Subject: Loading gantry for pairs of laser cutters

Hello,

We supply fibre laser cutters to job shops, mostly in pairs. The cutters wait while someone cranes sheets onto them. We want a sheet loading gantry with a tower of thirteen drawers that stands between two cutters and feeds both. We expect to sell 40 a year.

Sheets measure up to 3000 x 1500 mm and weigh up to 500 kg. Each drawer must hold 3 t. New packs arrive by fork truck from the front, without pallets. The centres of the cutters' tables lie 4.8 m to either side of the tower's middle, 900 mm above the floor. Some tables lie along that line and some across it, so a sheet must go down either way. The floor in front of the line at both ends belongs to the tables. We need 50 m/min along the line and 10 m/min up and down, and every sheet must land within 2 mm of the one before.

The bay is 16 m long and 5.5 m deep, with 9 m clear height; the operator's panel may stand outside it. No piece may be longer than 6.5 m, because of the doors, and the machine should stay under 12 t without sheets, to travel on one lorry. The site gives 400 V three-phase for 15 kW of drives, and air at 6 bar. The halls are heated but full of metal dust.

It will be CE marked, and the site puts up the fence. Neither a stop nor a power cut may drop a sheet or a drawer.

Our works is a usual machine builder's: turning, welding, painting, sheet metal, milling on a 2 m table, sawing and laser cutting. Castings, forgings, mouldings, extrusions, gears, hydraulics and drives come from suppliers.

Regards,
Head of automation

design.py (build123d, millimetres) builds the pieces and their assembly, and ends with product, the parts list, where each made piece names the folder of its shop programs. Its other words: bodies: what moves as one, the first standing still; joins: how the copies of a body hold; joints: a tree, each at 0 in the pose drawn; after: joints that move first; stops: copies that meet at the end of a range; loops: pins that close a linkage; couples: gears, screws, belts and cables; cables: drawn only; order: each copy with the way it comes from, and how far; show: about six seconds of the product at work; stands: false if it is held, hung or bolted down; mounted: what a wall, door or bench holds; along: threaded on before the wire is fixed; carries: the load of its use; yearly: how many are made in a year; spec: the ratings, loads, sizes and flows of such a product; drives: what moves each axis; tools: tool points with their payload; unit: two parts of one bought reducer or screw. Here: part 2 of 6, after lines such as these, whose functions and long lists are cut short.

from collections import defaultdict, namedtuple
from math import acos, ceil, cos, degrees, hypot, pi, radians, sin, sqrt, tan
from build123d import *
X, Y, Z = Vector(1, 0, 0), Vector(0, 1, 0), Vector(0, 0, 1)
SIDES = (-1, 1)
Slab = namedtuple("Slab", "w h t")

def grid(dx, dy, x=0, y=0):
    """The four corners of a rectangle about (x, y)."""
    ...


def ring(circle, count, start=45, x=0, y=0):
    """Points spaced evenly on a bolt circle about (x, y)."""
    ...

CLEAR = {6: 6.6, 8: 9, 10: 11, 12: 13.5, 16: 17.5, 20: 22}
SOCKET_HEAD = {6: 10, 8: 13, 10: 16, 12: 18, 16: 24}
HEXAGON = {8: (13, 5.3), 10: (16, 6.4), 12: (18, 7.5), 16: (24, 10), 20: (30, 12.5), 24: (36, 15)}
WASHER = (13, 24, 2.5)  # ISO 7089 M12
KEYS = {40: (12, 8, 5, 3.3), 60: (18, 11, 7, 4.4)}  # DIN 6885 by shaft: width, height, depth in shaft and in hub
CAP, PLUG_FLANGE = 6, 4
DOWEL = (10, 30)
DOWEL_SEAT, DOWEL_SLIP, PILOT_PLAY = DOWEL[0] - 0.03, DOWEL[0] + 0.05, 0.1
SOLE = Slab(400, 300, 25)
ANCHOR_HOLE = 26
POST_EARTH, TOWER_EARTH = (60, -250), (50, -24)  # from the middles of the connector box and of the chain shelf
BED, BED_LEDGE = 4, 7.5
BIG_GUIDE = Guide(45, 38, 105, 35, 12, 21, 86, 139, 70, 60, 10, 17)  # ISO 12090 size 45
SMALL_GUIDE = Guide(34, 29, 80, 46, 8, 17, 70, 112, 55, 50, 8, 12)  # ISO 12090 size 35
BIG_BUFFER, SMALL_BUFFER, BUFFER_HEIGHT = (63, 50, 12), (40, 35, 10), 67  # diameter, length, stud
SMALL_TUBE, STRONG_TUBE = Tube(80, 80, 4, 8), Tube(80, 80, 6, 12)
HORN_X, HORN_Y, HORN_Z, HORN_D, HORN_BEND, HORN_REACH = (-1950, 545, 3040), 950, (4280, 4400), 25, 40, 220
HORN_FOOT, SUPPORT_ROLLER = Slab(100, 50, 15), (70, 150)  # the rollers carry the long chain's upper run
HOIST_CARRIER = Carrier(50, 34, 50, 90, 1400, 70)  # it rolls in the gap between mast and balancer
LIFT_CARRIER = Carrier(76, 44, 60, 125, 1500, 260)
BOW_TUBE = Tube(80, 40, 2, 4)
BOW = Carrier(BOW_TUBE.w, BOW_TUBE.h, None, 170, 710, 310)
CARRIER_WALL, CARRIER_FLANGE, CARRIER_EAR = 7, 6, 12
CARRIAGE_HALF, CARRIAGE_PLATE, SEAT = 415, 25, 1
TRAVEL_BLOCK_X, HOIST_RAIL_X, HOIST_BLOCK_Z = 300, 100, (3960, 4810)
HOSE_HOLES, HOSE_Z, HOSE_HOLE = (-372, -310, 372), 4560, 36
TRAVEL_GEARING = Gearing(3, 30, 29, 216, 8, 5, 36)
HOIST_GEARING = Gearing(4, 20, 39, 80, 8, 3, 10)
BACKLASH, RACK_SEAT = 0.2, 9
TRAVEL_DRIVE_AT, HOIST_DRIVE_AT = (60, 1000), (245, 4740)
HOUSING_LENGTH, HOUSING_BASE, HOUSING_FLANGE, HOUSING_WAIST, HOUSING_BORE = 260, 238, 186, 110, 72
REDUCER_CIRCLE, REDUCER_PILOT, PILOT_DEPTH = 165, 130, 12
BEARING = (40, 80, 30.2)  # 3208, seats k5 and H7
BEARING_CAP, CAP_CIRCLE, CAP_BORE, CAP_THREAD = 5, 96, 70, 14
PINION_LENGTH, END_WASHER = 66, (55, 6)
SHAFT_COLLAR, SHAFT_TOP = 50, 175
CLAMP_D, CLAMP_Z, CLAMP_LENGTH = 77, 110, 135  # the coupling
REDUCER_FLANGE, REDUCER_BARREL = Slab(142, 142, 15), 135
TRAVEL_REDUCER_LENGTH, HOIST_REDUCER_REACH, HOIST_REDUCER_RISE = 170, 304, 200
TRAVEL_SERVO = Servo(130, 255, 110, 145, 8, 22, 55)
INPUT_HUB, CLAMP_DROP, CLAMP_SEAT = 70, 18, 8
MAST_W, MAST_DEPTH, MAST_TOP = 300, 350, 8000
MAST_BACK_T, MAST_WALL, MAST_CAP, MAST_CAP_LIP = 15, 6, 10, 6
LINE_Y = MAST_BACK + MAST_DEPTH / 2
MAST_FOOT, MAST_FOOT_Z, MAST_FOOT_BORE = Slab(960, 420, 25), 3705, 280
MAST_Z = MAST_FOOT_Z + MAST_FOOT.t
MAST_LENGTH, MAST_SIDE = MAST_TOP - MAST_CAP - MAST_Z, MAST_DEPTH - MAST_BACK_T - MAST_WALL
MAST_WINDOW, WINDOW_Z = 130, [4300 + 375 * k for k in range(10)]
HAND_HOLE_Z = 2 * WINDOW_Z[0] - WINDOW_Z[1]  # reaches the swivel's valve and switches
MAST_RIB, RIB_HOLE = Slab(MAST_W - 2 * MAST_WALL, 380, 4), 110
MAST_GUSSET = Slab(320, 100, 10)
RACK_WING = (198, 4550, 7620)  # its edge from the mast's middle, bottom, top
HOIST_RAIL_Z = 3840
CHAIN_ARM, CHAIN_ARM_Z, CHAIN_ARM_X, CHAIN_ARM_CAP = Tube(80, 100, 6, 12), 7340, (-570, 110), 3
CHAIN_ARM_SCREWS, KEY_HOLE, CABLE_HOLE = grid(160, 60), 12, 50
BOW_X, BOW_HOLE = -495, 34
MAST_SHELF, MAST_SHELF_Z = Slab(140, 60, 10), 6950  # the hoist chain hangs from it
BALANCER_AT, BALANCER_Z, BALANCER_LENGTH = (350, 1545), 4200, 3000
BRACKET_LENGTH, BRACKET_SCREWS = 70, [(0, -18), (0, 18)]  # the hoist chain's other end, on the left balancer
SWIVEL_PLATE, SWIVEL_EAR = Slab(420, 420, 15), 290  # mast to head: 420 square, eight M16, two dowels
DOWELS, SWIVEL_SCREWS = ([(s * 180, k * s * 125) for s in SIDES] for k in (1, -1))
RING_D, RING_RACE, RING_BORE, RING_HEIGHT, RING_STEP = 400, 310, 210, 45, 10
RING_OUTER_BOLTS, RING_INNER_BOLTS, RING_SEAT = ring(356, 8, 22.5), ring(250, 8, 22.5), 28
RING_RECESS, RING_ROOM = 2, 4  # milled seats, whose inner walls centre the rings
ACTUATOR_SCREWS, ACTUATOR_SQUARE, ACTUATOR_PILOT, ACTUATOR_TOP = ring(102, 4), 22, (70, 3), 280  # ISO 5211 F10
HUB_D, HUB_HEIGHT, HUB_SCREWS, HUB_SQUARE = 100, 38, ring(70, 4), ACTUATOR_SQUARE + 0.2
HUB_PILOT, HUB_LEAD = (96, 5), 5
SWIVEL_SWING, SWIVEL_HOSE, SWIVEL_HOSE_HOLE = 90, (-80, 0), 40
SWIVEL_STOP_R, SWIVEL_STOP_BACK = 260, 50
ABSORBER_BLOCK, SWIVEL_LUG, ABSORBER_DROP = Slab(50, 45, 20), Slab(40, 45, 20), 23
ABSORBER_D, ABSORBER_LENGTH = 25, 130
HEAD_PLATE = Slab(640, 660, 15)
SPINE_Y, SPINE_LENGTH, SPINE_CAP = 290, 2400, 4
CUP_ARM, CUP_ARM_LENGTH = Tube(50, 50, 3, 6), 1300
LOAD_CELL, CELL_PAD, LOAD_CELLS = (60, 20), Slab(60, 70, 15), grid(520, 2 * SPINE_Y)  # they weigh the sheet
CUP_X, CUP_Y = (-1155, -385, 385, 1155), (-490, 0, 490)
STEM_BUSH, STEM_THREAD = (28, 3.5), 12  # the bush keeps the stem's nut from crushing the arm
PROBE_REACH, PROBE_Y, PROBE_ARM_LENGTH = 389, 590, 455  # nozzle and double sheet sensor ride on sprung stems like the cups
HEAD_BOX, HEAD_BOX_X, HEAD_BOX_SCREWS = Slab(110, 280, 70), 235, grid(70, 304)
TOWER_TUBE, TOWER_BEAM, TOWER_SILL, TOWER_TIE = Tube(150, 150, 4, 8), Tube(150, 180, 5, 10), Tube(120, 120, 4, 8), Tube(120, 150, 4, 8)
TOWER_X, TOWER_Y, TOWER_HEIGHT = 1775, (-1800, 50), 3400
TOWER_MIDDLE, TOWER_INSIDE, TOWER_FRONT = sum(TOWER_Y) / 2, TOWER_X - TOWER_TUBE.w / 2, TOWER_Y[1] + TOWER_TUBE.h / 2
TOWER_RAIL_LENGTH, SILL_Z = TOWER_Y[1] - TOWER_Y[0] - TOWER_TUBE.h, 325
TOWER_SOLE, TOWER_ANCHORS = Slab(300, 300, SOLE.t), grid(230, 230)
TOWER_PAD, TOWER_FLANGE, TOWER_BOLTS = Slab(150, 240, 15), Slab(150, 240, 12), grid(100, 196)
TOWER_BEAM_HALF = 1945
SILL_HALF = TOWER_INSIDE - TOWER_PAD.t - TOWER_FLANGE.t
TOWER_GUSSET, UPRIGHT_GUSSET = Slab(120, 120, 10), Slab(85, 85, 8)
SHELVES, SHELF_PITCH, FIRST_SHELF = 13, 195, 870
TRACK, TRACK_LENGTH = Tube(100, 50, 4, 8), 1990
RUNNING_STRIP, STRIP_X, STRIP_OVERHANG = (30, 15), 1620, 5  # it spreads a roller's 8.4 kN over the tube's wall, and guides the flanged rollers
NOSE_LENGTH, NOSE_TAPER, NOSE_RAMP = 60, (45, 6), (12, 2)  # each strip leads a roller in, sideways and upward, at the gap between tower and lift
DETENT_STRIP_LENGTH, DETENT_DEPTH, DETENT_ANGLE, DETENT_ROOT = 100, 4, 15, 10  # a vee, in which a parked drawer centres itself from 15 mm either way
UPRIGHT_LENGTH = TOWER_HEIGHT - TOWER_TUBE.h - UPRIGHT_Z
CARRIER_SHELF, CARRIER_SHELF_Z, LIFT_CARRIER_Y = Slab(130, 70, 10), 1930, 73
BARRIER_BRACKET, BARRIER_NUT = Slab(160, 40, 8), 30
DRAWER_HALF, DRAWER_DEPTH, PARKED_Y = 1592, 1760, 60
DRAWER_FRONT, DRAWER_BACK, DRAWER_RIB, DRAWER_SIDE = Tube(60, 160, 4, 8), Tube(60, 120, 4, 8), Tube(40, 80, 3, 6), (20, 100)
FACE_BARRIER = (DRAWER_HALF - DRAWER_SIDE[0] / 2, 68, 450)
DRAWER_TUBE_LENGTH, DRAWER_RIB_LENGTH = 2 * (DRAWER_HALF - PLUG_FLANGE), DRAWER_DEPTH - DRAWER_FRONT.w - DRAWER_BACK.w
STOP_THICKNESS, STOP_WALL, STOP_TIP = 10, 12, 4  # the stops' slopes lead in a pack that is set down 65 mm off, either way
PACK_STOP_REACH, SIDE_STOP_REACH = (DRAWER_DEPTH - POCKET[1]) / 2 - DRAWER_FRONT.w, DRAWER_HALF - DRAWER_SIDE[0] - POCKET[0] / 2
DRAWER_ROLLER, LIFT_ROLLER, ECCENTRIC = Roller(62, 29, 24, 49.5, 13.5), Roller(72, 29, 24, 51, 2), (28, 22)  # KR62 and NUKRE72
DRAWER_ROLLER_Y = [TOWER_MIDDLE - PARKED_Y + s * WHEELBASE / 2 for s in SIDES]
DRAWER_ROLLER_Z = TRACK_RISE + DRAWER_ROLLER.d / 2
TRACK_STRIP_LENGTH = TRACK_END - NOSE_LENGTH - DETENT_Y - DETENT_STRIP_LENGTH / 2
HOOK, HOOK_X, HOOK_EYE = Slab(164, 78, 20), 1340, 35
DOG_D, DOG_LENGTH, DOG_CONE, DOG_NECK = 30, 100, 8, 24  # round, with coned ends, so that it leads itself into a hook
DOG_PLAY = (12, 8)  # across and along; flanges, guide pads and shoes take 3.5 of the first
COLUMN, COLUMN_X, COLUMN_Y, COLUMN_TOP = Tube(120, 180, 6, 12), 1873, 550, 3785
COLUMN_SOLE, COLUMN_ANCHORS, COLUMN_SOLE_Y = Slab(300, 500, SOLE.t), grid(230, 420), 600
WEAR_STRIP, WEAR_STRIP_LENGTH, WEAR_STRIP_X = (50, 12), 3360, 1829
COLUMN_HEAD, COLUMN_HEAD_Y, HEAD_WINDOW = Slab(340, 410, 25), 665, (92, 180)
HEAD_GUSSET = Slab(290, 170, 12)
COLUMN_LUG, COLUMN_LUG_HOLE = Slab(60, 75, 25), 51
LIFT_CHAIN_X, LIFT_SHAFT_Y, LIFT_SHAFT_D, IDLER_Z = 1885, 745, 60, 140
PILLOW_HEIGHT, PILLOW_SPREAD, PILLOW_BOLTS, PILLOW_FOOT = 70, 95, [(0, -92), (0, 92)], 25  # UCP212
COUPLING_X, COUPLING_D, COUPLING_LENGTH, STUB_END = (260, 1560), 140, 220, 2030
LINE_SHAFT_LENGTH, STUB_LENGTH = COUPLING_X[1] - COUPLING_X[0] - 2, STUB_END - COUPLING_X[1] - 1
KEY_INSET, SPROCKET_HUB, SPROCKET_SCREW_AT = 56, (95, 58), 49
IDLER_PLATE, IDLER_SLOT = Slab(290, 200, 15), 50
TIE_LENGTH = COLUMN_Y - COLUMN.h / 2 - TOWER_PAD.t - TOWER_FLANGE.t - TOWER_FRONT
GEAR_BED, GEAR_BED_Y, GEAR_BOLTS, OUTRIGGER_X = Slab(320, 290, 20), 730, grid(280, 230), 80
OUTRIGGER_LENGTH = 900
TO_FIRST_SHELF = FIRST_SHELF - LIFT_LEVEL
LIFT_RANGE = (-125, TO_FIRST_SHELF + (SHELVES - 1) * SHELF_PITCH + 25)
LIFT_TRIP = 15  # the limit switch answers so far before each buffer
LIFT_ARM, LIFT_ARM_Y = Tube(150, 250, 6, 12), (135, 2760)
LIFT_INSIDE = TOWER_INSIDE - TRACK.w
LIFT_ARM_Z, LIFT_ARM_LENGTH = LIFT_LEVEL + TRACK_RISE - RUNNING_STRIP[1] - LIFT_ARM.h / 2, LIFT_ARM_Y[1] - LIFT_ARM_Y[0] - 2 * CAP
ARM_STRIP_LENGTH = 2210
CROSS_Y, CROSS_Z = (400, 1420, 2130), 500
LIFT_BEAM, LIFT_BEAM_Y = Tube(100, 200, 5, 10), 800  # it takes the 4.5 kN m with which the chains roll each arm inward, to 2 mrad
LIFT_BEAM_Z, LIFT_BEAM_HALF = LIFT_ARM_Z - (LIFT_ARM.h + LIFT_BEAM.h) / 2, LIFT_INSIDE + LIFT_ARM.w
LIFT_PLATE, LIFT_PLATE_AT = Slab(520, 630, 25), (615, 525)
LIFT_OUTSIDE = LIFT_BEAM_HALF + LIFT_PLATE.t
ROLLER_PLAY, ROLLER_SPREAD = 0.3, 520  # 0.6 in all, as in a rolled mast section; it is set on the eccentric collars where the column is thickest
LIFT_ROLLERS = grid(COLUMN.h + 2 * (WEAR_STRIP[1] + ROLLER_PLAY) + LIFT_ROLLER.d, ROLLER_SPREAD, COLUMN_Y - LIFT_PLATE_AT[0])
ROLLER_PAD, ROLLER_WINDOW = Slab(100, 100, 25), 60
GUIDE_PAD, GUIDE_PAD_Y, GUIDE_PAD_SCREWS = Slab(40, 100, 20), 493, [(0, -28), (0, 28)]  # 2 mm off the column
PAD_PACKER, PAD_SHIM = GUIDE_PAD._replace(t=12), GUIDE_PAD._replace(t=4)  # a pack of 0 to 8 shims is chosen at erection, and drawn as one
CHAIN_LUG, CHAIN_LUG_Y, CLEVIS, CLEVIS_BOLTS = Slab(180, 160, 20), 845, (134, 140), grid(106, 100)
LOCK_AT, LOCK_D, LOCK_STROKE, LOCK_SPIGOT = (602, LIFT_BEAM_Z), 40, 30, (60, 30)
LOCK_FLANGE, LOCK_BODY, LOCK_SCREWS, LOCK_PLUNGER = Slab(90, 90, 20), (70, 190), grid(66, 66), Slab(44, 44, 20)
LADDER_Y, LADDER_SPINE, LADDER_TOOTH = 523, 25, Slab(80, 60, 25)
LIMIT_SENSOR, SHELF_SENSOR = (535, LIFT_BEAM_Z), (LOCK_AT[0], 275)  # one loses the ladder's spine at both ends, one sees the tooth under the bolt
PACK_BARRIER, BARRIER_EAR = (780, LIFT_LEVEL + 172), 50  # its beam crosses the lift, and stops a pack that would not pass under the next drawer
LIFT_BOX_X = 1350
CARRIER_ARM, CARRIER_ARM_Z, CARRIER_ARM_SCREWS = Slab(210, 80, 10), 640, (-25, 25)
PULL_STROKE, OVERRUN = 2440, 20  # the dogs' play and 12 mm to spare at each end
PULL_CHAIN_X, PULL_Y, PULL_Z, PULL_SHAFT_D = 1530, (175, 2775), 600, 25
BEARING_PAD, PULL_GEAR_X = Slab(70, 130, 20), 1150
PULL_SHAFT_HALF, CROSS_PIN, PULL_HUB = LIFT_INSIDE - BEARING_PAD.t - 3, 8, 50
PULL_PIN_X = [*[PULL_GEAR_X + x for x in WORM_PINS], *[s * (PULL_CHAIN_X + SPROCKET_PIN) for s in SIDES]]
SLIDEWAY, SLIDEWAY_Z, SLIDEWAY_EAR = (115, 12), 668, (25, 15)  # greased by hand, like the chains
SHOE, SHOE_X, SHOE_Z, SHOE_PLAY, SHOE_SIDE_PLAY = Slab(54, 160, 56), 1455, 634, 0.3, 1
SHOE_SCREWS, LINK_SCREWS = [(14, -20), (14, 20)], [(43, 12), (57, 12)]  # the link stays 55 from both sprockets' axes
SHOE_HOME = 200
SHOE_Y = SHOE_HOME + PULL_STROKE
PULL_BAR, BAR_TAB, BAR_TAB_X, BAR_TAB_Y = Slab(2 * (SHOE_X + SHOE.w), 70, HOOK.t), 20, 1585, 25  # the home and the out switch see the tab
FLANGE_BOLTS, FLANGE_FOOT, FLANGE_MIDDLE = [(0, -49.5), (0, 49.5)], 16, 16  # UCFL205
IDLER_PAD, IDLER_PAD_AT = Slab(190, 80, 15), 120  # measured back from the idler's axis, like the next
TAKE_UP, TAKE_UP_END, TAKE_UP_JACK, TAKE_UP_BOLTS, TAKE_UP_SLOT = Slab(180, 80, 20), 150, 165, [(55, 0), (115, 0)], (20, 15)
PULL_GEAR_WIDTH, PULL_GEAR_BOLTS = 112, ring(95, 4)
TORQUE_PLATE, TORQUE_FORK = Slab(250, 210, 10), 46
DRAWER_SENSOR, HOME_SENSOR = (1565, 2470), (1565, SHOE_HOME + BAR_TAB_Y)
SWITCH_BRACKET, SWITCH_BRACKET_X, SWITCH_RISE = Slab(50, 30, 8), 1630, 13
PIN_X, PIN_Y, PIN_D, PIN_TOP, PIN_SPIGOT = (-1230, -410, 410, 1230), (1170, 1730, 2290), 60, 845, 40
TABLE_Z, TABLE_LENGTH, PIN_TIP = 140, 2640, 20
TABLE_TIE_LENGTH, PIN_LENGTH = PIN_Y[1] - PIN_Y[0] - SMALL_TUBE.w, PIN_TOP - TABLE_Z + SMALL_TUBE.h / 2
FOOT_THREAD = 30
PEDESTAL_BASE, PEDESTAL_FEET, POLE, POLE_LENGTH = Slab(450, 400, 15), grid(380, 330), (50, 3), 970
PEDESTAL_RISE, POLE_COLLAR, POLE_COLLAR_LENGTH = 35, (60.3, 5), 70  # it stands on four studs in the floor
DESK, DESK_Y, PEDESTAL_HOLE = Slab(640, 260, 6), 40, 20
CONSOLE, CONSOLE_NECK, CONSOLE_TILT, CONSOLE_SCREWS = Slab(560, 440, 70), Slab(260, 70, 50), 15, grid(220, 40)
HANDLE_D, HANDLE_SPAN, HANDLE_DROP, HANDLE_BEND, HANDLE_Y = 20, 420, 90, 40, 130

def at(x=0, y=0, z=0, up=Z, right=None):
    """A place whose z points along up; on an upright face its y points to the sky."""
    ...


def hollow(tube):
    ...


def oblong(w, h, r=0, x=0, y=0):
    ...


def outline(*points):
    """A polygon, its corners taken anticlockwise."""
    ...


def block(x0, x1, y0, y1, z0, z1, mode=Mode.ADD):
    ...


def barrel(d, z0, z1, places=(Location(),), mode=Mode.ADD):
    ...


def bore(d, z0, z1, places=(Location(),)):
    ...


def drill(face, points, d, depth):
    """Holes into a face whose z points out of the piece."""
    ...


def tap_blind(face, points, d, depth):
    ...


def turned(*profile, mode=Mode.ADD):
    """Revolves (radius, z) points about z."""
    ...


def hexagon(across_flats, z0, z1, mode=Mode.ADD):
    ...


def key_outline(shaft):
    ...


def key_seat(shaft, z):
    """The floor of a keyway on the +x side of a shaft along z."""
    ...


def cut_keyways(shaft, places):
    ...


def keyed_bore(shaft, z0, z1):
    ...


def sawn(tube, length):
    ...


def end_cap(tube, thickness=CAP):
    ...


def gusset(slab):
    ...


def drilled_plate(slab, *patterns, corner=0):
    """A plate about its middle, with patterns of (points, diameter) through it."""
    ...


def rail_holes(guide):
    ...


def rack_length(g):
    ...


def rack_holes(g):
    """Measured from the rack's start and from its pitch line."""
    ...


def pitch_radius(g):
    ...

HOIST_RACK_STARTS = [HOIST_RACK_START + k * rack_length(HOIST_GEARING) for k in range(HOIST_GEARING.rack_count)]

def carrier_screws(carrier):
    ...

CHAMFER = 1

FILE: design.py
def make_bearing_cap():
    with BuildPart() as p:
        barrel(HOUSING_WAIST, 0, BEARING_CAP)
        bore(CAP_BORE, 0, BEARING_CAP)
        drill(at(z=BEARING_CAP), ring(CAP_CIRCLE, 4), CLEAR[6], BEARING_CAP)
    return p.part


def make_end_washer():
    with BuildPart() as p:
        barrel(END_WASHER[0], 0, END_WASHER[1])
        bore(CLEAR[12], 0, END_WASHER[1])
    return p.part


# ---------------------------------------------------------------- mast

HOIST_PITCH_X = HOIST_DRIVE_AT[0] - pitch_radius(HOIST_GEARING)


def make_mast_back():
    half, (wing, low, high) = MAST_W / 2, RACK_WING
    face = at(0, -MAST_Z, MAST_BACK_T)
    with BuildPart() as p:
        extrude(outline((-half, 0), (half, 0), (half, low - MAST_Z - (wing - half)), (wing, low - MAST_Z), (wing, high - MAST_Z),
                        (half, high - MAST_Z + (wing - half)), (half, MAST_LENGTH), (-half, MAST_LENGTH)), MAST_BACK_T)
        drill(face, [(s * HOIST_RAIL_X, HOIST_RAIL_Z + z) for s in SIDES for z, _ in rail_holes(SMALL_GUIDE)], SMALL_GUIDE.screw, MAST_BACK_T)
        drill(face, [(HOIST_PITCH_X - x, start + z) for start in HOIST_RACK_STARTS for z, x in rack_holes(HOIST_GEARING)], 8, MAST_BACK_T)
    return p.part


def make_mast_side():
    with BuildPart() as p:
        extrude(oblong(MAST_SIDE, MAST_LENGTH, y=MAST_LENGTH / 2), MAST_WALL)
        drill(at(0, -MAST_Z, MAST_WALL), [(0, z) for z in (HAND_HOLE_Z, *WINDOW_Z)], MAST_WINDOW, MAST_WALL)
    return p.part


def make_mast_front():
    face = at(0, CHAIN_ARM_Z - MAST_Z, MAST_WALL)
    with BuildPart() as p:
        extrude(oblong(MAST_W, MAST_LENGTH, y=MAST_LENGTH / 2), MAST_WALL)
        drill(face, CHAIN_ARM_SCREWS, 6, MAST_WALL)
        drill(face, [(0, 0)], CABLE_HOLE, MAST_WALL)
    return p.part


def make_mast_rib():
    return drilled_plate(MAST_RIB, ([(0, 0)], RIB_HOLE))


def make_mast_cap():
    return drilled_plate(Slab(MAST_W + 2 * MAST_CAP_LIP, MAST_DEPTH + 2 * MAST_CAP_LIP, MAST_CAP), corner=MAST_CAP_LIP)


ROD_BOLTS = [(s * BALANCER_AT[0], BALANCER_AT[1] - LINE_Y) for s in SIDES]


def make_mast_foot():
    return drilled_plate(MAST_FOOT, ([(0, 0)], MAST_FOOT_BORE), (RING_OUTER_BOLTS, 16), (ROD_BOLTS, CLEAR[20]), (DOWELS, DOWEL_SEAT), (SWIVEL_SCREWS, 8), corner=20)


def make_mast_gusset():
    w, h, t = MAST_GUSSET
    with BuildPart() as p:
        with BuildSketch() as s:
            Polygon((0, 0), (w, 0), (w, 15), (0.45 * w, h), (0, h), align=None)
            add(outline((0.2 * w, 20), (0.75 * w, 20), (0.42 * w, h - 20)), mode=Mode.SUBTRACT)
            fillet(s.face().inner_wires()[0].vertices(), 6)
        extrude(amount=t)
    return p.part


CHAIN_ARM_LENGTH = CHAIN_ARM_X[1] - CHAIN_ARM_X[0]


def make_chain_arm():
    back, under = at(-CHAIN_ARM.w / 2, 0, -CHAIN_ARM_X[0], -X), at(0, -CHAIN_ARM.h / 2, BOW_X - CHAIN_ARM_X[0], -Y)
    with BuildPart() as p:
        extrude(hollow(CHAIN_ARM), CHAIN_ARM_LENGTH)
        drill(back, [(z, x) for x, z in CHAIN_ARM_SCREWS], CLEAR[6], CHAIN_ARM.wall)
        drill(at(CHAIN_ARM.w / 2, 0, -CHAIN_ARM_X[0], X), [(z, x) for x, z in CHAIN_ARM_SCREWS], KEY_HOLE, CHAIN_ARM.wall)
        drill(back, [(0, 0)], CABLE_HOLE, CHAIN_ARM.wall)
        drill(under, [(0, 0)], BOW_HOLE, CHAIN_ARM.wall)
    return p.part


def make_chain_arm_cap():
    return end_cap(CHAIN_ARM, CHAIN_ARM_CAP)


def make_cable_bow():
    """Down from the chain arm, round toward +y and up again: it holds the spare length of the head's hose and cable."""
    r, low = BOW.radius, -BOW.fixed_leg
    with BuildPart() as p:
        with BuildLine():
            Line((0, 0, 0), (0, 0, low))
            ThreePointArc((0, 0, low), (0, r, low - r), (0, 2 * r, low))
            Line((0, 2 * r, low), (0, 2 * r, low + BOW.free_leg))
        sweep(hollow(BOW_TUBE))
    return p.part


def carrier_shelf(slab, c, *more_holes):
    """The flange of an energy chain is screwed under it."""
    with BuildPart() as p:
        extrude(oblong(slab.w, slab.h), slab.t)
        extrude(oblong(c.w - 2 * CARRIER_WALL, c.h - 2 * CARRIER_WALL, 5), slab.t, mode=Mode.SUBTRACT)
        drill(at(z=slab.t), [*carrier_screws(c), *more_holes], 6, slab.t)
    return p.part


def make_mast_shelf():
    return carrier_shelf(MAST_SHELF, HOIST_CARRIER)


def make_chain_bracket():
    with BuildPart() as p:
        extrude(hollow(CUP_ARM), BRACKET_LENGTH)
        for s, d in zip(SIDES, (CLEAR[6], KEY_HOLE)):
            drill(at(s * CUP_ARM.w / 2, 0, BRACKET_LENGTH / 2, s * X), BRACKET_SCREWS, d, CUP_ARM.wall)
    return p.part


# ---------------------------------------------------------------- swivel and head


OUTER_SEAT, INNER_SEAT = (RING_RACE, RING_D + RING_ROOM), (RING_BORE - PILOT_PLAY, RING_RACE + RING_ROOM)


def mill_ring_seat(seat, z):
    (inner, outer), top = seat, z + RING_RECESS
    turned((inner / 2, z), (outer / 2, z), (outer / 2, top), (inner / 2, top), mode=Mode.SUBTRACT)


def make_swivel_plate():
    top, back = at(z=SWIVEL_PLATE.t), SWIVEL_STOP_BACK + 2 * ABSORBER_BLOCK.t
    with BuildPart() as p:
        with BuildSketch():
            RectangleRounded(SWIVEL_PLATE.w, SWIVEL_PLATE.h, 20)
            add(oblong(SWIVEL_EAR, back, 15, SWIVEL_EAR / 2, -back / 2 - 15))
            add(oblong(back, SWIVEL_EAR, 15, -back / 2 - 15, SWIVEL_EAR / 2))
        extrude(amount=SWIVEL_PLATE.t)
        drill(top, RING_OUTER_BOLTS, CLEAR[16], SWIVEL_PLATE.t)
        drill(top, ACTUATOR_SCREWS, CLEAR[10], SWIVEL_PLATE.t)
        drill(top, DOWELS, DOWEL_SLIP, SWIVEL_PLATE.t)
        drill(top, SWIVEL_SCREWS, CLEAR[8], SWIVEL_PLATE.t)
        drill(top, [SWIVEL_HOSE], SWIVEL_HOSE_HOLE, SWIVEL_PLATE.t)
        drill(top, [(0, 0)], ACTUATOR_PILOT[0], SWIVEL_PLATE.t)
        mill_ring_seat(OUTER_SEAT, 0)
    return p.part


def make_absorber_block():
    return drilled_plate(ABSORBER_BLOCK, ([(0, ABSORBER_BLOCK.h / 2 - ABSORBER_DROP)], ABSORBER_D))


def make_swivel_lug():
    return drilled_plate(SWIVEL_LUG)


def make_swivel_hub():
    c, r, pilot, hole = CHAMFER, HUB_D / 2, (HUB_PILOT[0] - PILOT_PLAY) / 2, ACTUATOR_SQUARE / 2
    with BuildPart() as p:
        turned((hole, 0), (pilot - c / 2, 0), (pilot, c / 2), (pilot, HUB_PILOT[1]), (r, HUB_PILOT[1]), (r, HUB_HEIGHT - c), (r - c, HUB_HEIGHT),
               (hole + HUB_LEAD, HUB_HEIGHT), (hole, HUB_HEIGHT - HUB_LEAD))
        extrude(oblong(HUB_SQUARE, HUB_SQUARE), HUB_HEIGHT, mode=Mode.SUBTRACT)
        drill(at(z=HUB_HEIGHT), HUB_SCREWS, 10, HUB_HEIGHT)
    return p.part


HEAD_BOX_HOLES = [(s * HEAD_BOX_X + x, y) for s in SIDES for x, y in HEAD_BOX_SCREWS]


def make_head_plate():
    with BuildPart() as p:
        with BuildSketch():
            RectangleRounded(HEAD_PLATE.w, HEAD_PLATE.h, 20)
            with BuildLine(mode=Mode.PRIVATE) as swing:
                CenterArc((0, 0), -SWIVEL_HOSE[0], 180 - SWIVEL_SWING, SWIVEL_SWING)
            SlotArc(swing.edge(), SWIVEL_HOSE_HOLE, mode=Mode.SUBTRACT)  # hose and cable stand still in it as the head turns
        extrude(amount=HEAD_PLATE.t)
        for points, d in ((RING_INNER_BOLTS + LOAD_CELLS, CLEAR[12]), (HUB_SCREWS, CLEAR[10]), (HEAD_BOX_HOLES, 6)):
            drill(at(z=HEAD_PLATE.t), points, d, HEAD_PLATE.t)
        drill(at(z=HEAD_PLATE.t), [(0, 0)], HUB_PILOT[0], RING_RECESS)
        mill_ring_seat(INNER_SEAT, HEAD_PLATE.t - RING_RECESS)
    return p.part


def make_cell_pad():
    return drilled_plate(CELL_PAD, ([(0, 0)], 12))


def make_head_spine():
    return sawn(SMALL_TUBE, SPINE_LENGTH)


def make_small_cap():
    return end_cap(SMALL_TUBE, SPINE_CAP)


def make_cup_arm():
    with BuildPart() as p:
        extrude(hollow(CUP_ARM), CUP_ARM_LENGTH)
        drill(at(0, CUP_ARM.h / 2, CUP_ARM_LENGTH / 2, Y), [(0, y) for y in CUP_Y], STEM_BUSH[0], CUP_ARM.h)
    return p.part


def make_nozzle_bracket():
    with BuildPart() as p:
        extrude(hollow(CUP_ARM), PROBE_ARM_LENGTH)
        drill(at(0, CUP_ARM.h / 2, CUP_ARM.w / 2 + PROBE_REACH, Y), [(0, 0)], STEM_BUSH[0], CUP_ARM.h)
    return p.part


def make_stem_bush():
    with BuildPart() as p:
        barrel(STEM_BUSH[0], 0, CUP_ARM.h)
        bore(STEM_BUSH[0] - 2 * STEM_BUSH[1], 0, CUP_ARM.h)
    return p.part


# ---------------------------------------------------------------- tower


def make_tower_post():
    return sawn(TOWER_TUBE, TOWER_HEIGHT - TOWER_SOLE.t)


def make_tower_sole():
    return drilled_plate(TOWER_SOLE, (TOWER_ANCHORS, ANCHOR_HOLE), corner=10)


def make_side_rail():
    return sawn(TOWER_TUBE, TOWER_RAIL_LENGTH)


def make_tower_gusset():
    return gusset(TOWER_GUSSET)


def make_upright_gusset():
    return gusset(UPRIGHT_GUSSET)


def make_tower_upright():
    return sawn(SMALL_TUBE, UPRIGHT_LENGTH)


def make_stop_bar():
    return sawn(CUP_ARM, UPRIGHT_LENGTH)


def make_drawer_track():
    return sawn(TRACK, TRACK_LENGTH)


def flat_bar(section, length):
    with BuildPart() as p:
        extrude(oblong(*section), length)
    return p.part


def make_track_strip():
    return flat_bar(RUNNING_STRIP, TRACK_STRIP_LENGTH)


def make_detent_strip():
    (w, h), half = RUNNING_STRIP, DETENT_STRIP_LENGTH / 2
    top, mouth = h / 2, DETENT_DEPTH / tan(radians(DETENT_ANGLE))
    with BuildPart() as p:
        with BuildSketch(Plane.YZ) as s:
            Polygon((-top, -half), (top, -half), (top, -mouth), (top - DETENT_DEPTH, 0), (top, mouth), (top, half), (-top, half), align=None)
            fillet(s.vertices().sort_by_distance((0, 0, 0))[0], DETENT_ROOT)
        extrude(amount=w / 2, both=True)
    return p.part


def make_strip_nose():
    """From its tip, along x."""
    (w, h), (along, inward), (run, drop) = RUNNING_STRIP, NOSE_TAPER, NOSE_RAMP
    side = [(0, w / 2 - inward), (along, w / 2), (NOSE_LENGTH, w / 2)]
    with BuildPart() as p:
        extrude(outline(*side, *[(x, -y) for x, y in side[::-1]]), h)
        extrude(Plane.XZ * outline((0, h - drop), (run, h), (0, h)), w, both=True, mode=Mode.SUBTRACT)
    return p.part


def make_tower_pad():
    return drilled_plate(TOWER_PAD, (TOWER_BOLTS, 12))


def make_tower_flange():
    return drilled_plate(TOWER_FLANGE, (TOWER_BOLTS, CLEAR[12]))


def make_tower_beam():
    return sawn(TOWER_BEAM, 2 * (TOWER_BEAM_HALF - CAP))


def make_tower_beam_cap():
    return end_cap(TOWER_BEAM)


def make_tower_sill():
    return sawn(TOWER_SILL, 2 * SILL_HALF)


def make_column_tie():
    return sawn(TOWER_TIE, TIE_LENGTH)


def make_outrigger():
    return sawn(STRONG_TUBE, OUTRIGGER_LENGTH)


def make_gearmotor_bed():
    return drilled_plate(GEAR_BED, (GEAR_BOLTS, 16), corner=10)


def make_chain_shelf():
    return carrier_shelf(CARRIER_SHELF, LIFT_CARRIER, TOWER_EARTH)


BARRIER_REACH = TOWER_INSIDE - BARRIER_BRACKET.w / 2 - FACE_BARRIER[0]


def make_barrier_bracket():
    return drilled_plate(BARRIER_BRACKET, ([(-BARRIER_REACH, 0)], 12))


# ---------------------------------------------------------------- drawers


def make_drawer_front():
    return sawn(DRAWER_FRONT, DRAWER_TUBE_LENGTH)


def make_drawer_back():
    return sawn(DRAWER_BACK, DRAWER_TUBE_LENGTH)


def make_drawer_rib():
    return sawn(DRAWER_RIB, DRAWER_RIB_LENGTH)


def make_drawer_side():
    face = at(DRAWER_SIDE[0] / 2, -DRAWER_SIDE[1] / 2, DRAWER_DEPTH - DRAWER_BACK.w, X)
    with BuildPart() as p:
        extrude(oblong(*DRAWER_SIDE), DRAWER_RIB_LENGTH)
        drill(face, [(DRAWER_ROLLER_Z, y) for y in DRAWER_ROLLER_Y], DRAWER_ROLLER.stud, DRAWER_SIDE[0])
    return p.part


def make_drawer_hook():
    """A T-slot, open above and below: the puller's dog passes through it as the lift moves."""
    with BuildPart() as p:
        with BuildSketch():
            add(oblong(HOOK.w, HOOK.h, y=HOOK.h / 2 - HOOK_EYE))
            RectangleRounded(DOG_LENGTH + 2 * DOG_PLAY[0], DOG_D + 2 * DOG_PLAY[1], 4, mode=Mode.SUBTRACT)
            add(oblong(DOG_NECK + 2 * DOG_PLAY[0], HOOK.h, y=HOOK.h / 2), mode=Mode.SUBTRACT)
        extrude(amount=HOOK.t)
    return p.part


def make_pack_stop():
    """From the corner of tube and rib. Its slope leads a pack in as the drawer rises under it."""
    w, h = PACK_STOP_REACH, DRAWER_FRONT.h - DRAWER_RIB.h
    with BuildPart() as p:
        extrude(outline((0, 0), (w, 0), (w, STOP_WALL), (STOP_TIP, h), (0, h)), STOP_THICKNESS)
    return p.part


def make_side_stop():
    w, h = SIDE_STOP_REACH, DRAWER_FRONT.h
    with BuildPart() as p:
        extrude(outline((0, 0), (20, 0), (w, DRAWER_RIB.h), (w, DRAWER_RIB.h + STOP_WALL), (STOP_TIP, h), (0, h)), STOP_THICKNESS)
    return p.part


# ---------------------------------------------------------------- lift columns and drive line


def make_lift_column():
    return sawn(COLUMN, COLUMN_TOP - COLUMN_SOLE.t)


def make_column_sole():
    return drilled_plate(COLUMN_SOLE, (COLUMN_ANCHORS, ANCHOR_HOLE), corner=10)


def make_wear_strip():
    return flat_bar(WEAR_STRIP, WEAR_STRIP_LENGTH)


def make_column_lug():
    return drilled_plate(COLUMN_LUG, ([(0, COLUMN_LUG_HOLE - COLUMN_LUG.h / 2)], SMALL_BUFFER[2]))


def make_lock_ladder():
    """Measured from its rear edge and from the floor: a tooth for each shelf, and one below them."""
    low, high = (LIMIT_SENSOR[1] + end - k * LIFT_TRIP for k, end in zip(SIDES, LIFT_RANGE))
    first = LOCK_AT[1] - LOCK_D / 2 + TO_FIRST_SHELF - SHELF_PITCH
    with BuildPart() as p:
        with BuildSketch() as s:
            add(oblong(LADDER_SPINE, high - low, x=LADDER_SPINE / 2, y=(low + high) / 2))
            with Locations(*[(LADDER_SPINE + LADDER_TOOTH.w / 2, first - LADDER_TOOTH.h / 2 + k * SHELF_PITCH) for k in range(SHELVES + 1)]):
                Rectangle(LADDER_TOOTH.w, LADDER_TOOTH.h)
            fillet(s.vertices().group_by(Axis.X)[1], 5)
        extrude(amount=LADDER_TOOTH.t)
    return p.part


def make_column_head():
    y = LIFT_SHAFT_Y - COLUMN_HEAD_Y
    with BuildPart() as p:
        extrude(oblong(COLUMN_HEAD.w, COLUMN_HEAD.h, 10), COLUMN_HEAD.t)
        extrude(oblong(*HEAD_WINDOW, 12, y=y), COLUMN_HEAD.t, mode=Mode.SUBTRACT)
        drill(at(z=COLUMN_HEAD.t), [(s * PILLOW_SPREAD, y + v) for s in SIDES for _, v in PILLOW_BOLTS], 16, COLUMN_HEAD.t)
    return p.part


def make_head_gusset():
    w, h, t = HEAD_GUSSET
    with BuildPart() as p:
        extrude(outline((0, 0), (0, -h), (COLUMN.h / 2, -h), (w, -20), (w, 0)), t)
    return p.part


def make_idler_plate():
    """The slot lets the idler be set down to tension the chain."""
    with BuildPart() as p:
        with BuildSketch():
            add(oblong(IDLER_PLATE.w, IDLER_PLATE.h, x=60 - IDLER_PLATE.w / 2, y=IDLER_PLATE.h / 2 - IDLER_Z + COLUMN_SOLE.t))
            SlotOverall(IDLER_SLOT, CLEAR[20], rotation=90, mode=Mode.SUBTRACT)
        extrude(amount=IDLER_PLATE.t)
    return p.part


LINE_KEYS, STUB_KEYS = (KEY_INSET, LINE_SHAFT_LENGTH - KEY_INSET), (KEY_INSET, LIFT_CHAIN_X - COUPLING_X[1] - 1)


def lift_shaft(length, keys):
    c, r = CHAMFER, LIFT_SHAFT_D / 2
    with BuildPart() as p:
        turned((0, 0), (r - c, 0), (r, c), (r, length - c), (r - c, length), (0, length))
        cut_keyways(LIFT_SHAFT_D, keys)
    return p.part


def make_stub_shaft():
    return lift_shaft(STUB_LENGTH, STUB_KEYS)


def make_line_shaft():
    with BuildPart() as p:
        barrel(LIFT_SHAFT_D, 0, LINE_SHAFT_LENGTH)
        cut_keyways(LIFT_SHAFT_D, LINE_KEYS)
    return p.part


# ---------------------------------------------------------------- lift and puller


def make_lift_arm():
    return sawn(LIFT_ARM, LIFT_ARM_LENGTH)


def make_arm_strip():
    return flat_bar(RUNNING_STRIP, ARM_STRIP_LENGTH)


def make_bearing_pad():
    return drilled_plate(BEARING_PAD, (FLANGE_BOLTS, 12))


def make_lift_arm_cap():
    return end_cap(LIFT_ARM)


def make_cross_member():
    return sawn(SMALL_TUBE, 2 * LIFT_INSIDE)


def make_lift_beam():
    with BuildPart() as p:
        extrude(hollow(LIFT_BEAM), 2 * LIFT_BEAM_HALF)
        drill(at(-LIFT_BEAM.w / 2, 0, LIFT_BEAM_HALF + LIFT_BOX_X, -X), HEAD_BOX_SCREWS, 6, LIFT_BEAM.wall)
    return p.part


def on_plate(centre, points=((0, 0),)):
    return [(centre[0] + y - LIFT_PLATE_AT[0], centre[1] + z - LIFT_PLATE_AT[1]) for y, z in points]


GUIDE_PAD_AT = [(GUIDE_PAD_Y, LIFT_PLATE_AT[1] + s * ROLLER_SPREAD / 2) for s in SIDES]
LIFT_SENSOR_HOLES = on_plate(LIMIT_SENSOR) + on_plate(SHELF_SENSOR) + on_plate(PACK_BARRIER)


def make_lift_plate():
    pads = [hole for pad in GUIDE_PAD_AT for hole in on_plate(pad, GUIDE_PAD_SCREWS)]
    (y, z), top = on_plate(PACK_BARRIER)[0], at(z=LIFT_PLATE.t)
    with BuildPart() as p:
        with BuildSketch():
            Rectangle(LIFT_PLATE.w, LIFT_PLATE.h)
            add(oblong(BARRIER_EAR, 2 * BARRIER_EAR, 8, y, z - BARRIER_EAR / 2))
        extrude(amount=LIFT_PLATE.t)
        for points, d in ((LIFT_ROLLERS, ROLLER_WINDOW), (pads, CLEAR[8]), (LIFT_SENSOR_HOLES, 12), (on_plate(LOCK_AT), LOCK_SPIGOT[0]), (on_plate(LOCK_AT, LOCK_SCREWS), 10)):
            drill(top, points, d, LIFT_PLATE.t)
        tap_blind(at(-LIFT_PLATE.w / 2, CARRIER_ARM_Z - LIFT_PLATE_AT[1], LIFT_PLATE.t / 2, -X), [(z, 0) for z in CARRIER_ARM_SCREWS], 8, 18)
    return p.part


def make_roller_pad():
    return drilled_plate(ROLLER_PAD, ([(0, 0)], ECCENTRIC[0]))


def make_guide_pad():
    """Screwed from inside the lift, so that it is changed and shimmed in place."""
    return drilled_plate(GUIDE_PAD, (GUIDE_PAD_SCREWS, 8))


def make_pad_packer():
    return drilled_plate(PAD_PACKER, (GUIDE_PAD_SCREWS, CLEAR[8]))


def make_pad_shim():
    return drilled_plate(PAD_SHIM, (GUIDE_PAD_SCREWS, CLEAR[8]))


def make_chain_lug():
    with BuildPart() as p:
        extrude(oblong(CHAIN_LUG.w, CHAIN_LUG.h, x=CHAIN_LUG.w / 2 - LIFT_CHAIN_X + LIFT_OUTSIDE), CHAIN_LUG.t)
        drill(at(z=CHAIN_LUG.t), CLEVIS_BOLTS, CLEAR[12], CHAIN_LUG.t)
    return p.part

CARRIER_ARM_HOLES = [((LIFT_PLATE.t - CARRIER_ARM.w) / 2, z) for z in CARRIER_ARM_SCREWS]


def make_carrier_arm():
    return drilled_plate(CARRIER_ARM, (CARRIER_ARM_HOLES, CLEAR[8]), corner=5)


SLIDEWAY_Y = (SHOE_HOME - SHOE.h / 2 - OVERRUN, SHOE_Y + SHOE.h / 2 + OVERRUN)
SLIDEWAY_SENSORS = [(x - LIFT_INSIDE, y - SLIDEWAY_Y[0]) for x, y in (HOME_SENSOR, DRAWER_SENSOR)]


def make_slideway():
    """Measured from the arm's face; the ears at its ends stop the shoe, and its rear corner clears the tower's tracks."""
    (w, t), length, (e, ear), start = SLIDEWAY, SLIDEWAY_Y[1] - SLIDEWAY_Y[0], SLIDEWAY_EAR, LIFT_ARM_Y[0] - SLIDEWAY_Y[0]
    with BuildPart() as p:
        extrude(outline((-start - ear, -ear), (0, start), (0, length + ear), (-w - e, length + ear), (-w - e, length), (-w, length), (-w, 0), (-w - e, 0), (-w - e, -ear)), t)
        drill(at(z=t), SLIDEWAY_SENSORS, 12, t)
    return p.part


SWITCH_HOLE = [(0, SWITCH_RISE - SWITCH_BRACKET.h / 2)]


def make_switch_bracket():
    return drilled_plate(SWITCH_BRACKET, (SWITCH_HOLE, 12))


SHOE_SLOT = (LIFT_INSIDE - SLIDEWAY[0] - SHOE_X - SHOE_SIDE_PLAY, SLIDEWAY_Z - SHOE_Z - SHOE_PLAY, SLIDEWAY_Z + SLIDEWAY[1] - SHOE_Z + SHOE_PLAY)


def make_puller_shoe():
    x, z0, z1 = SHOE_SLOT
    with BuildPart() as p:
        block(0, SHOE.w, -SHOE.h / 2, SHOE.h / 2, 0, SHOE.t)
        block(x, SHOE.w, -SHOE.h / 2, SHOE.h / 2, z0, z1, Mode.SUBTRACT)
        tap_blind(at(z=SHOE.t), SHOE_SCREWS, 8, 18)
        drill(at(SHOE.w, up=X), [(s * y, z) for s in SIDES for y, z in LINK_SCREWS], CLEAR[6], SHOE.w)
    return p.part


DOG_REACH = SHOE_HOME - PARKED_Y - HOOK_EYE


def make_pull_bar():
    neck = DOG_REACH - DOG_D / 2
    with BuildPart() as p:
        with BuildSketch():
            RectangleRounded(PULL_BAR.w, PULL_BAR.h, 10)
            add(oblong(BAR_TAB_X, BAR_TAB, x=BAR_TAB_X / 2, y=BAR_TAB_Y))
            for s in SIDES:
                add(oblong(DOG_NECK, neck, x=s * HOOK_X, y=-neck / 2))
        extrude(amount=PULL_BAR.t)
        drill(at(z=PULL_BAR.t), [(s * (SHOE_X + x), y) for s in SIDES for x, y in SHOE_SCREWS], CLEAR[8], PULL_BAR.t)
    return p.part


def make_pull_dog():
    r, half = DOG_D / 2, DOG_LENGTH / 2
    with BuildPart() as p:
        turned((0, -half), (r - DOG_CONE, -half), (r, DOG_CONE - half), (r, half - DOG_CONE), (r - DOG_CONE, half), (0, half))
    return p.part


def make_pull_shaft():
    with BuildPart() as p:
        barrel(PULL_SHAFT_D, -PULL_SHAFT_HALF, PULL_SHAFT_HALF)
        drill(at(PULL_SHAFT_D / 2, up=X), [(0, x) for x in PULL_PIN_X], CROSS_PIN, PULL_SHAFT_D)
    return p.part


def make_idler_pad():
    with BuildPart() as p:
        extrude(oblong(IDLER_PAD.w, IDLER_PAD.h, x=IDLER_PAD_AT), IDLER_PAD.t)
        drill(at(z=IDLER_PAD.t), TAKE_UP_BOLTS, 12, IDLER_PAD.t)
    return p.part


def make_take_up_plate():
    """It carries the idler; a jack screw slides it on its slots to tension the pull chain."""
    with BuildPart() as p:
        with BuildSketch():
            add(oblong(TAKE_UP.w, TAKE_UP.h, 8, TAKE_UP_END - TAKE_UP.w / 2))
            with Locations(*TAKE_UP_BOLTS):
                SlotCenterToCenter(*TAKE_UP_SLOT, mode=Mode.SUBTRACT)
        extrude(amount=TAKE_UP.t)
        drill(at(z=TAKE_UP.t), [(0, 0)], 16, TAKE_UP.t)
    return p.part


def make_torque_plate():
    """Forked, so that the shaft can be pushed in from behind."""
    front = CROSS_Y[0] - SMALL_TUBE.w / 2 - PULL_Y[0]
    with BuildPart() as p:
        with BuildSketch():
            add(oblong(TORQUE_PLATE.w, TORQUE_PLATE.h, x=front - TORQUE_PLATE.w / 2, y=CROSS_Z - SMALL_TUBE.h / 2 - PULL_Z + TORQUE_PLATE.h / 2))
            with Locations((-TORQUE_PLATE.w / 2, 0)):
                SlotCenterToCenter(TORQUE_PLATE.w, TORQUE_FORK, mode=Mode.SUBTRACT)
        extrude(amount=TORQUE_PLATE.t)
        drill(at(z=TORQUE_PLATE.t), PULL_GEAR_BOLTS, CLEAR[8], TORQUE_PLATE.t)
    return p.part


# ---------------------------------------------------------------- pin table and pedestal


def make_table_rail():
    with BuildPart() as p:
        extrude(hollow(SMALL_TUBE), TABLE_LENGTH)
        drill(at(0, SMALL_TUBE.h / 2, TABLE_LENGTH / 2, Y), [(0, x) for x in PIN_X], PIN_SPIGOT + 0.5, SMALL_TUBE.h)
    return p.part


def make_table_tie():
    return sawn(SMALL_TUBE, TABLE_TIE_LENGTH)


def make_table_pin():
    c, r, spigot = CHAMFER, PIN_D / 2, PIN_SPIGOT / 2
    with BuildPart() as p:
        turned((0, 0), (spigot - c, 0), (spigot, c), (spigot, SMALL_TUBE.h), (r, SMALL_TUBE.h), (r, PIN_LENGTH), (0, PIN_LENGTH))
        fillet(p.edges().sort_by(Axis.Z)[-1], PIN_TIP)
        tap_blind(at(up=-Z), [(0, 0)], 16, FOOT_THREAD + 10)
    return p.part


def make_pedestal_base():
    return drilled_plate(PEDESTAL_BASE, (PEDESTAL_FEET, CLEAR[10]), ([(0, 0)], PEDESTAL_HOLE), corner=30)


def round_tube(d, wall, length):
    with BuildPart() as p:
        barrel(d, 0, length)
        bore(d - 2 * wall, 0, length)
    return p.part


def make_pedestal_pole():
    return round_tube(*POLE, POLE_LENGTH)


def make_pole_collar():
    return round_tube(*POLE_COLLAR, POLE_COLLAR_LENGTH)


def make_pedestal_desk():
    with BuildPart() as p:
        extrude(oblong(DESK.w, DESK.h, 20, y=DESK_Y), DESK.t)
        drill(at(z=DESK.t), CONSOLE_SCREWS, CLEAR[6], DESK.t)
        drill(at(z=DESK.t), [(0, 0)], 2 * PEDESTAL_HOLE, DESK.t)  # the console's bore keeps the cable off its edge
    return p.part


def make_pedestal_handle():
    half = HANDLE_SPAN / 2
    with BuildPart() as p:
        with BuildLine():
            FilletPolyline((-half, 0, 0), (-half, 0, -HANDLE_DROP), (half, 0, -HANDLE_DROP), (half, 0, 0), radius=HANDLE_BEND)
        with BuildSketch(Plane.XY):
            with Locations((-half, 0)):
                Circle(HANDLE_D / 2)
        sweep()
    return p.part


# ---------------------------------------------------------------- bought parts, drawn simply to their catalogue sizes


def make_screw(d, length):
    with BuildPart() as p:
        barrel(SOCKET_HEAD[d], 0, d)
        barrel(d, -length, 0)
        hexagon(0.8 * d, d / 2, d, Mode.SUBTRACT)
    return p.part


def make_bolt(d, length):
    with BuildPart() as p:
        hexagon(HEXAGON[d][0], 0, HEXAGON[d][1])
        barrel(d, -length, 0)
    return p.part


def make_button_screw(length):
    with BuildPart() as p:
        turned((0, -length), (3, -length), (3, 0), (5.25, 0), (5.25, 0.5), (4.7, 1.4), (2.2, 3.3), (0, 3.3))
    return p.part


def make_washer():
    with BuildPart() as p:
        barrel(WASHER[1], 0, WASHER[2])
        bore(WASHER[0], 0, WASHER[2])
    return p.part


EARTH_STUD = 20


def make_earth_stud():
    with BuildPart() as p:
        barrel(6, -6, EARTH_STUD)
        hexagon(10, 0, 15)
        barrel(14, 6, 9)  # ring lug between toothed washers
    return p.part


def make_set_screw(d, length):
    with BuildPart() as p:
        barrel(d, -length, 0)
        hexagon(d / 2, -d / 3, 0, Mode.SUBTRACT)
    return p.part


def make_nut(d, height):
    with BuildPart() as p:
        hexagon(HEXAGON[d][0], 0, height)
        bore(d, 0, height)
    return p.part


def make_cross_pin():
    with BuildPart() as p:
        barrel(CROSS_PIN, 0, PULL_HUB)
        bore(CROSS_PIN - 3, 0, PULL_HUB)
    return p.part


def make_dowel():
    with BuildPart() as p:
        barrel(DOWEL[0], 0, DOWEL[1])
    return p.part


def make_grommet():
    """From the plate's face."""
    with BuildPart() as p:
        barrel(HOSE_HOLE, -CARRIAGE_PLATE, 0)
        barrel(HOSE_HOLE + 6, 0, 3)
        bore(HOSE_HOLE - 6, -CARRIAGE_PLATE, 3)
    return p.part


def make_load_cell():
    with BuildPart() as p:
        barrel(LOAD_CELL[0], 0, LOAD_CELL[1])
        barrel(12, 1 - CELL_PAD.t, 0)
        drill(at(z=LOAD_CELL[1]), [(0, 0)], 12, 17)
    return p.part


def make_console_socket():
    with BuildPart() as p:
        barrel(PEDESTAL_HOLE, -PEDESTAL_BASE.t, 0)
        barrel(26, 0, 28)
        barrel(23, 0, 60, [at(z=15, up=-Y)])
    return p.part


def make_anchor():
    """What stands above the floor: stud, washer and nut."""
    with BuildPart() as p:
        barrel(20, -SOLE.t, 32)
        barrel(37, 0, 3)
        hexagon(HEXAGON[20][0], 3, 21)
    return p.part


FLOOR_STUD_TOP = PEDESTAL_RISE + PEDESTAL_BASE.t + 12


def make_floor_stud():
    """What stands above the floor: stud, foot and levelling nut."""
    with BuildPart() as p:
        barrel(10, 0, FLOOR_STUD_TOP)
        turned((0, 0), (30, 0), (30, 6), (9, 20), (0, 20))
        hexagon(HEXAGON[10][0], PEDESTAL_RISE - 8, PEDESTAL_RISE)
    return p.part


def key(shaft):
    with BuildPart() as p:
        extrude(key_outline(shaft), KEYS[shaft][1])
    return p.part


def make_small_key():
    return key(BEARING[0])


def make_large_key():
    return key(LIFT_SHAFT_D)


def rail_section(g, play=0):
    w, h = g.w / 2 + play, g.h
    side = [(w, 0), (w, 0.25 * h + play), (w - 0.13 * g.w, 0.42 * h + play), (w - 0.13 * g.w, 0.6 * h - play), (w, 0.78 * h - play), (w, h + play)]
    return Plane.YZ * outline(*side, *[(-y, z) for y, z in side[::-1]])


def rail(g):
    with BuildPart() as p:
        extrude(rail_section(g), g.pitch * g.holes)
        drill(at(z=g.h), rail_holes(g), SOCKET_HEAD[g.screw] + 1.5, g.h - g.seat)
        drill(at(z=g.h), rail_holes(g), CLEAR[g.screw], g.h)
    return p.part


def guide_block(g):
    with BuildPart() as p:
        block(-0.36 * g.block_l, 0.36 * g.block_l, -g.block_w / 2, g.block_w / 2, g.h / 4, g.height)
        block(-g.block_l / 2, g.block_l / 2, 1 - g.block_w / 2, g.block_w / 2 - 1, g.h / 4, g.height - 2)  # end caps with wipers
        extrude(rail_section(g, 0.02), g.block_l, both=True, mode=Mode.SUBTRACT)
        drill(at(z=g.height), grid(g.block_holes, g.block_holes), g.block_screw, g.block_thread)
    return p.part


def make_travel_rail():
    return rail(BIG_GUIDE)


def make_travel_block():
    return guide_block(BIG_GUIDE)


def make_hoist_rail():
    return rail(SMALL_GUIDE)


def make_hoist_block():
    return guide_block(SMALL_GUIDE)


def rack(g):
    """Along x from the middle of a gap, with its pitch line on y = 0 and its teeth toward -y."""
    m, pitch, slope = g.module, pi * g.module, tan(radians(20))
    root, tip = pitch / 4 + 1.25 * m * slope, pitch / 4 - m * slope
    teeth = [((k + 0.5) * pitch + dx, y) for k in range(g.rack_teeth) for dx, y in ((-root, 1.25 * m), (-tip, -m), (tip, -m), (root, 1.25 * m))]
    with BuildPart() as p:
        extrude(outline((0, 1.25 * m), *teeth, (rack_length(g), 1.25 * m), (rack_length(g), g.width - m), (0, g.width - m)), g.width)
        drill(at(z=g.width), rack_holes(g), SOCKET_HEAD[8] + 1.5, RACK_SEAT)
        drill(at(z=g.width), rack_holes(g), CLEAR[8], g.width)
    return p.part


def pinion(g):
    """20 degree involute teeth, one of them on +x; the hub's end that meets the bearing is at z = 0."""
    r, alpha = pitch_radius(g), radians(20)
    base, root, tip = r * cos(alpha), r - 1.25 * g.module, r + g.module

    def flank(side, radius):
        roll = acos(min(base / radius, 1))
        a = side * ((pi * g.module / 2 - BACKLASH) / (2 * r) + tan(alpha) - alpha - tan(roll) + roll)
        return radius * cos(a), radius * sin(a)

    with BuildSketch() as tooth:
        with BuildLine():
            Polyline(flank(-1, base), flank(-1, root - 1), flank(1, root - 1), flank(1, base))
            Line(flank(-1, tip), flank(1, tip))
            for side in SIDES:
                Spline(*[flank(side, radius) for radius in (base, (base + r) / 2, r, (r + tip) / 2, tip)])
        make_face()
    with BuildPart() as p:
        with BuildSketch(Plane.XY.offset(-g.hub)):
            Circle(root)
            with PolarLocations(0, g.teeth):
                add(tooth.sketch)
        extrude(amount=g.width + 1, dir=-Z)
        barrel(END_WASHER[0], -PINION_LENGTH, 0)
        keyed_bore(BEARING[0], -PINION_LENGTH, 0)
    return p.part


def make_travel_rack():
    return rack(TRAVEL_GEARING)


def make_travel_pinion():
    return pinion(TRAVEL_GEARING)


def make_hoist_rack():
    return rack(HOIST_GEARING)


def make_hoist_pinion():
    return pinion(HOIST_GEARING)


def bed(length, front, back, holes, screw):
    """From the face on which a rail or rack lies; its shoulder stands at y = back."""
    with BuildPart() as p:
        block(0, length, front, back + BED_LEDGE, -BED, 0)
        block(0, length, back, back + BED_LEDGE, 0, BED)
        drill(at(), holes, CLEAR[screw], BED)
    return p.part


def rail_bed(g):
    return bed(g.pitch * g.holes, -g.w / 2 - BED_LEDGE, g.w / 2, rail_holes(g), g.screw)


def rack_bed(g):
    return bed(rack_length(g), 2 * g.module, g.width - g.module, rack_holes(g), 8)


def make_travel_rail_bed():
    return rail_bed(BIG_GUIDE)


def make_hoist_rail_bed():
    return rail_bed(SMALL_GUIDE)


def make_travel_rack_bed():
    return rack_bed(TRAVEL_GEARING)


def make_hoist_rack_bed():
    return rack_bed(HOIST_GEARING)


def race(r, z0, z1, play=0):
    third = (z1 - z0) / 3
    return [(r + play, z0), (r + play, z0 + third - play), (r + 3 + play, z0 + third - play), (r + 3 + play, z1 - third + play), (r + play, z1 - third + play), (r + play, z1)]


def make_bearing_inner_ring():
    d, outside, width = BEARING
    with BuildPart() as p:
        turned((d / 2, width), (d / 2, 0), *race((d + outside) / 4 - 2, 0, width))
    return p.part


def make_bearing_outer_ring():
    d, outside, width = BEARING
    with BuildPart() as p:
        turned((outside / 2, width), (outside / 2, 0), *race((d + outside) / 4 - 2, 0, width, 0.05))
    return p.part


def make_support_roller():
    d, length = SUPPORT_ROLLER
    with BuildPart() as p:
        turned((d / 2, length), (d / 2, 0), *race(HORN_D / 2 + 5, 0, length, 0.05))
    return p.part


def make_support_roller_hub():
    with BuildPart() as p:
        turned((HORN_D / 2, SUPPORT_ROLLER[1]), (HORN_D / 2, 0), *race(HORN_D / 2 + 5, 0, SUPPORT_ROLLER[1]))
    return p.part


def make_drive_coupling():
    with BuildPart() as p:
        barrel(CLAMP_D, 0, CLAMP_LENGTH)
        keyed_bore(BEARING[0], 0, CLAMP_LENGTH)
        block(-CLAMP_D, 0, -1, 1, 0, CLAMP_LENGTH, Mode.SUBTRACT)  # the slit, which four screws draw shut
        bore(14, 12, CLAMP_D, [at(-28, 0, CLAMP_LENGTH / 2 + s * z, -Y) for s in SIDES for z in (17, 39)])
    return p.part


# A reducer is measured from its output face; the hoist's motor stands on its -y side.
TRAVEL_MOTOR_FACE = at(z=TRAVEL_REDUCER_LENGTH)
HOIST_MOTOR_FACE = at(0, -HOIST_REDUCER_RISE, HOIST_REDUCER_REACH, -Y, -X)
TRAVEL_INPUT, HOIST_INPUT = 68, HOIST_REDUCER_RISE + 20
TRAVEL_CARRIER_END, HOIST_CARRIER_END = TRAVEL_REDUCER_LENGTH - TRAVEL_INPUT - 0.5, HOIST_REDUCER_REACH - INPUT_HUB / 2 - 5.5


def clamp_seat(servo):
    return at(servo.shaft / 2 + 6, CLAMP_SEAT, -CLAMP_DROP, Y)


def reducer_case(servo, face, length, carrier_end, input_length):
    barrel(REDUCER_PILOT, -PILOT_DEPTH, 0)
    extrude(oblong(REDUCER_FLANGE.w, REDUCER_FLANGE.h, 8), REDUCER_FLANGE.t)
    barrel(REDUCER_BARREL, 0, length)
    extrude(face * oblong(servo.frame, servo.frame, 8), -25)
    drill(at(z=REDUCER_FLANGE.t), ring(REDUCER_CIRCLE, 4), 10, REDUCER_FLANGE.t)
    drill(face, ring(servo.circle, 4), servo.screw, 22)
    drill(face, [(0, 0)], servo.pilot + 0.04, 6)
    bore(SHAFT_COLLAR + 0.1, -PILOT_DEPTH, carrier_end + 2)
    bore(110.1, 19.95, 90.05)
    bore(INPUT_HUB + 0.1, -input_length - 0.05, 0, [face])
    bore(INPUT_HUB + 10.1, -input_length - 0.05, -input_length + 30.05, [face])
    bore(12, 0, servo.frame, [face * clamp_seat(servo)])  # for the key that tightens the hub


def reducer_output(carrier_end):
    with BuildPart() as p:
        barrel(BEARING[0], SHAFT_TOP + 3 - HOUSING_LENGTH, 0)
        barrel(SHAFT_COLLAR, CLAMP_Z + CLAMP_LENGTH - HOUSING_LENGTH, carrier_end)
        barrel(110, 20, 90)  # planet carrier
        extrude(key_seat(BEARING[0], -50) * key_outline(BEARING[0]), KEYS[BEARING[0]][1])
    return p.part


def reducer_input(servo, length):
    with BuildPart() as p:
        barrel(INPUT_HUB, -length, -8)
        barrel(INPUT_HUB + 10, -length, -length + 30)
        bore(servo.shaft, -servo.shaft_length - 2, 0)
        block(0, INPUT_HUB, -1, 1, -2 * CLAMP_DROP, 0, Mode.SUBTRACT)  # the slit of its clamping hub
        bore(11, 0, INPUT_HUB, [clamp_seat(servo)])
        bore(CLEAR[6], -CLAMP_SEAT, 0, [clamp_seat(servo)])
        bore(6, -CLAMP_SEAT - 16, 0, [clamp_seat(servo)])
    return p.part


def make_travel_reducer():
    with BuildPart() as p:
        reducer_case(TRAVEL_SERVO, TRAVEL_MOTOR_FACE, TRAVEL_REDUCER_LENGTH - 25, TRAVEL_CARRIER_END, TRAVEL_INPUT)
    return p.part


def make_travel_reducer_output():
    return reducer_output(TRAVEL_CARRIER_END)


def make_travel_reducer_input():
    return reducer_input(TRAVEL_SERVO, TRAVEL_INPUT)
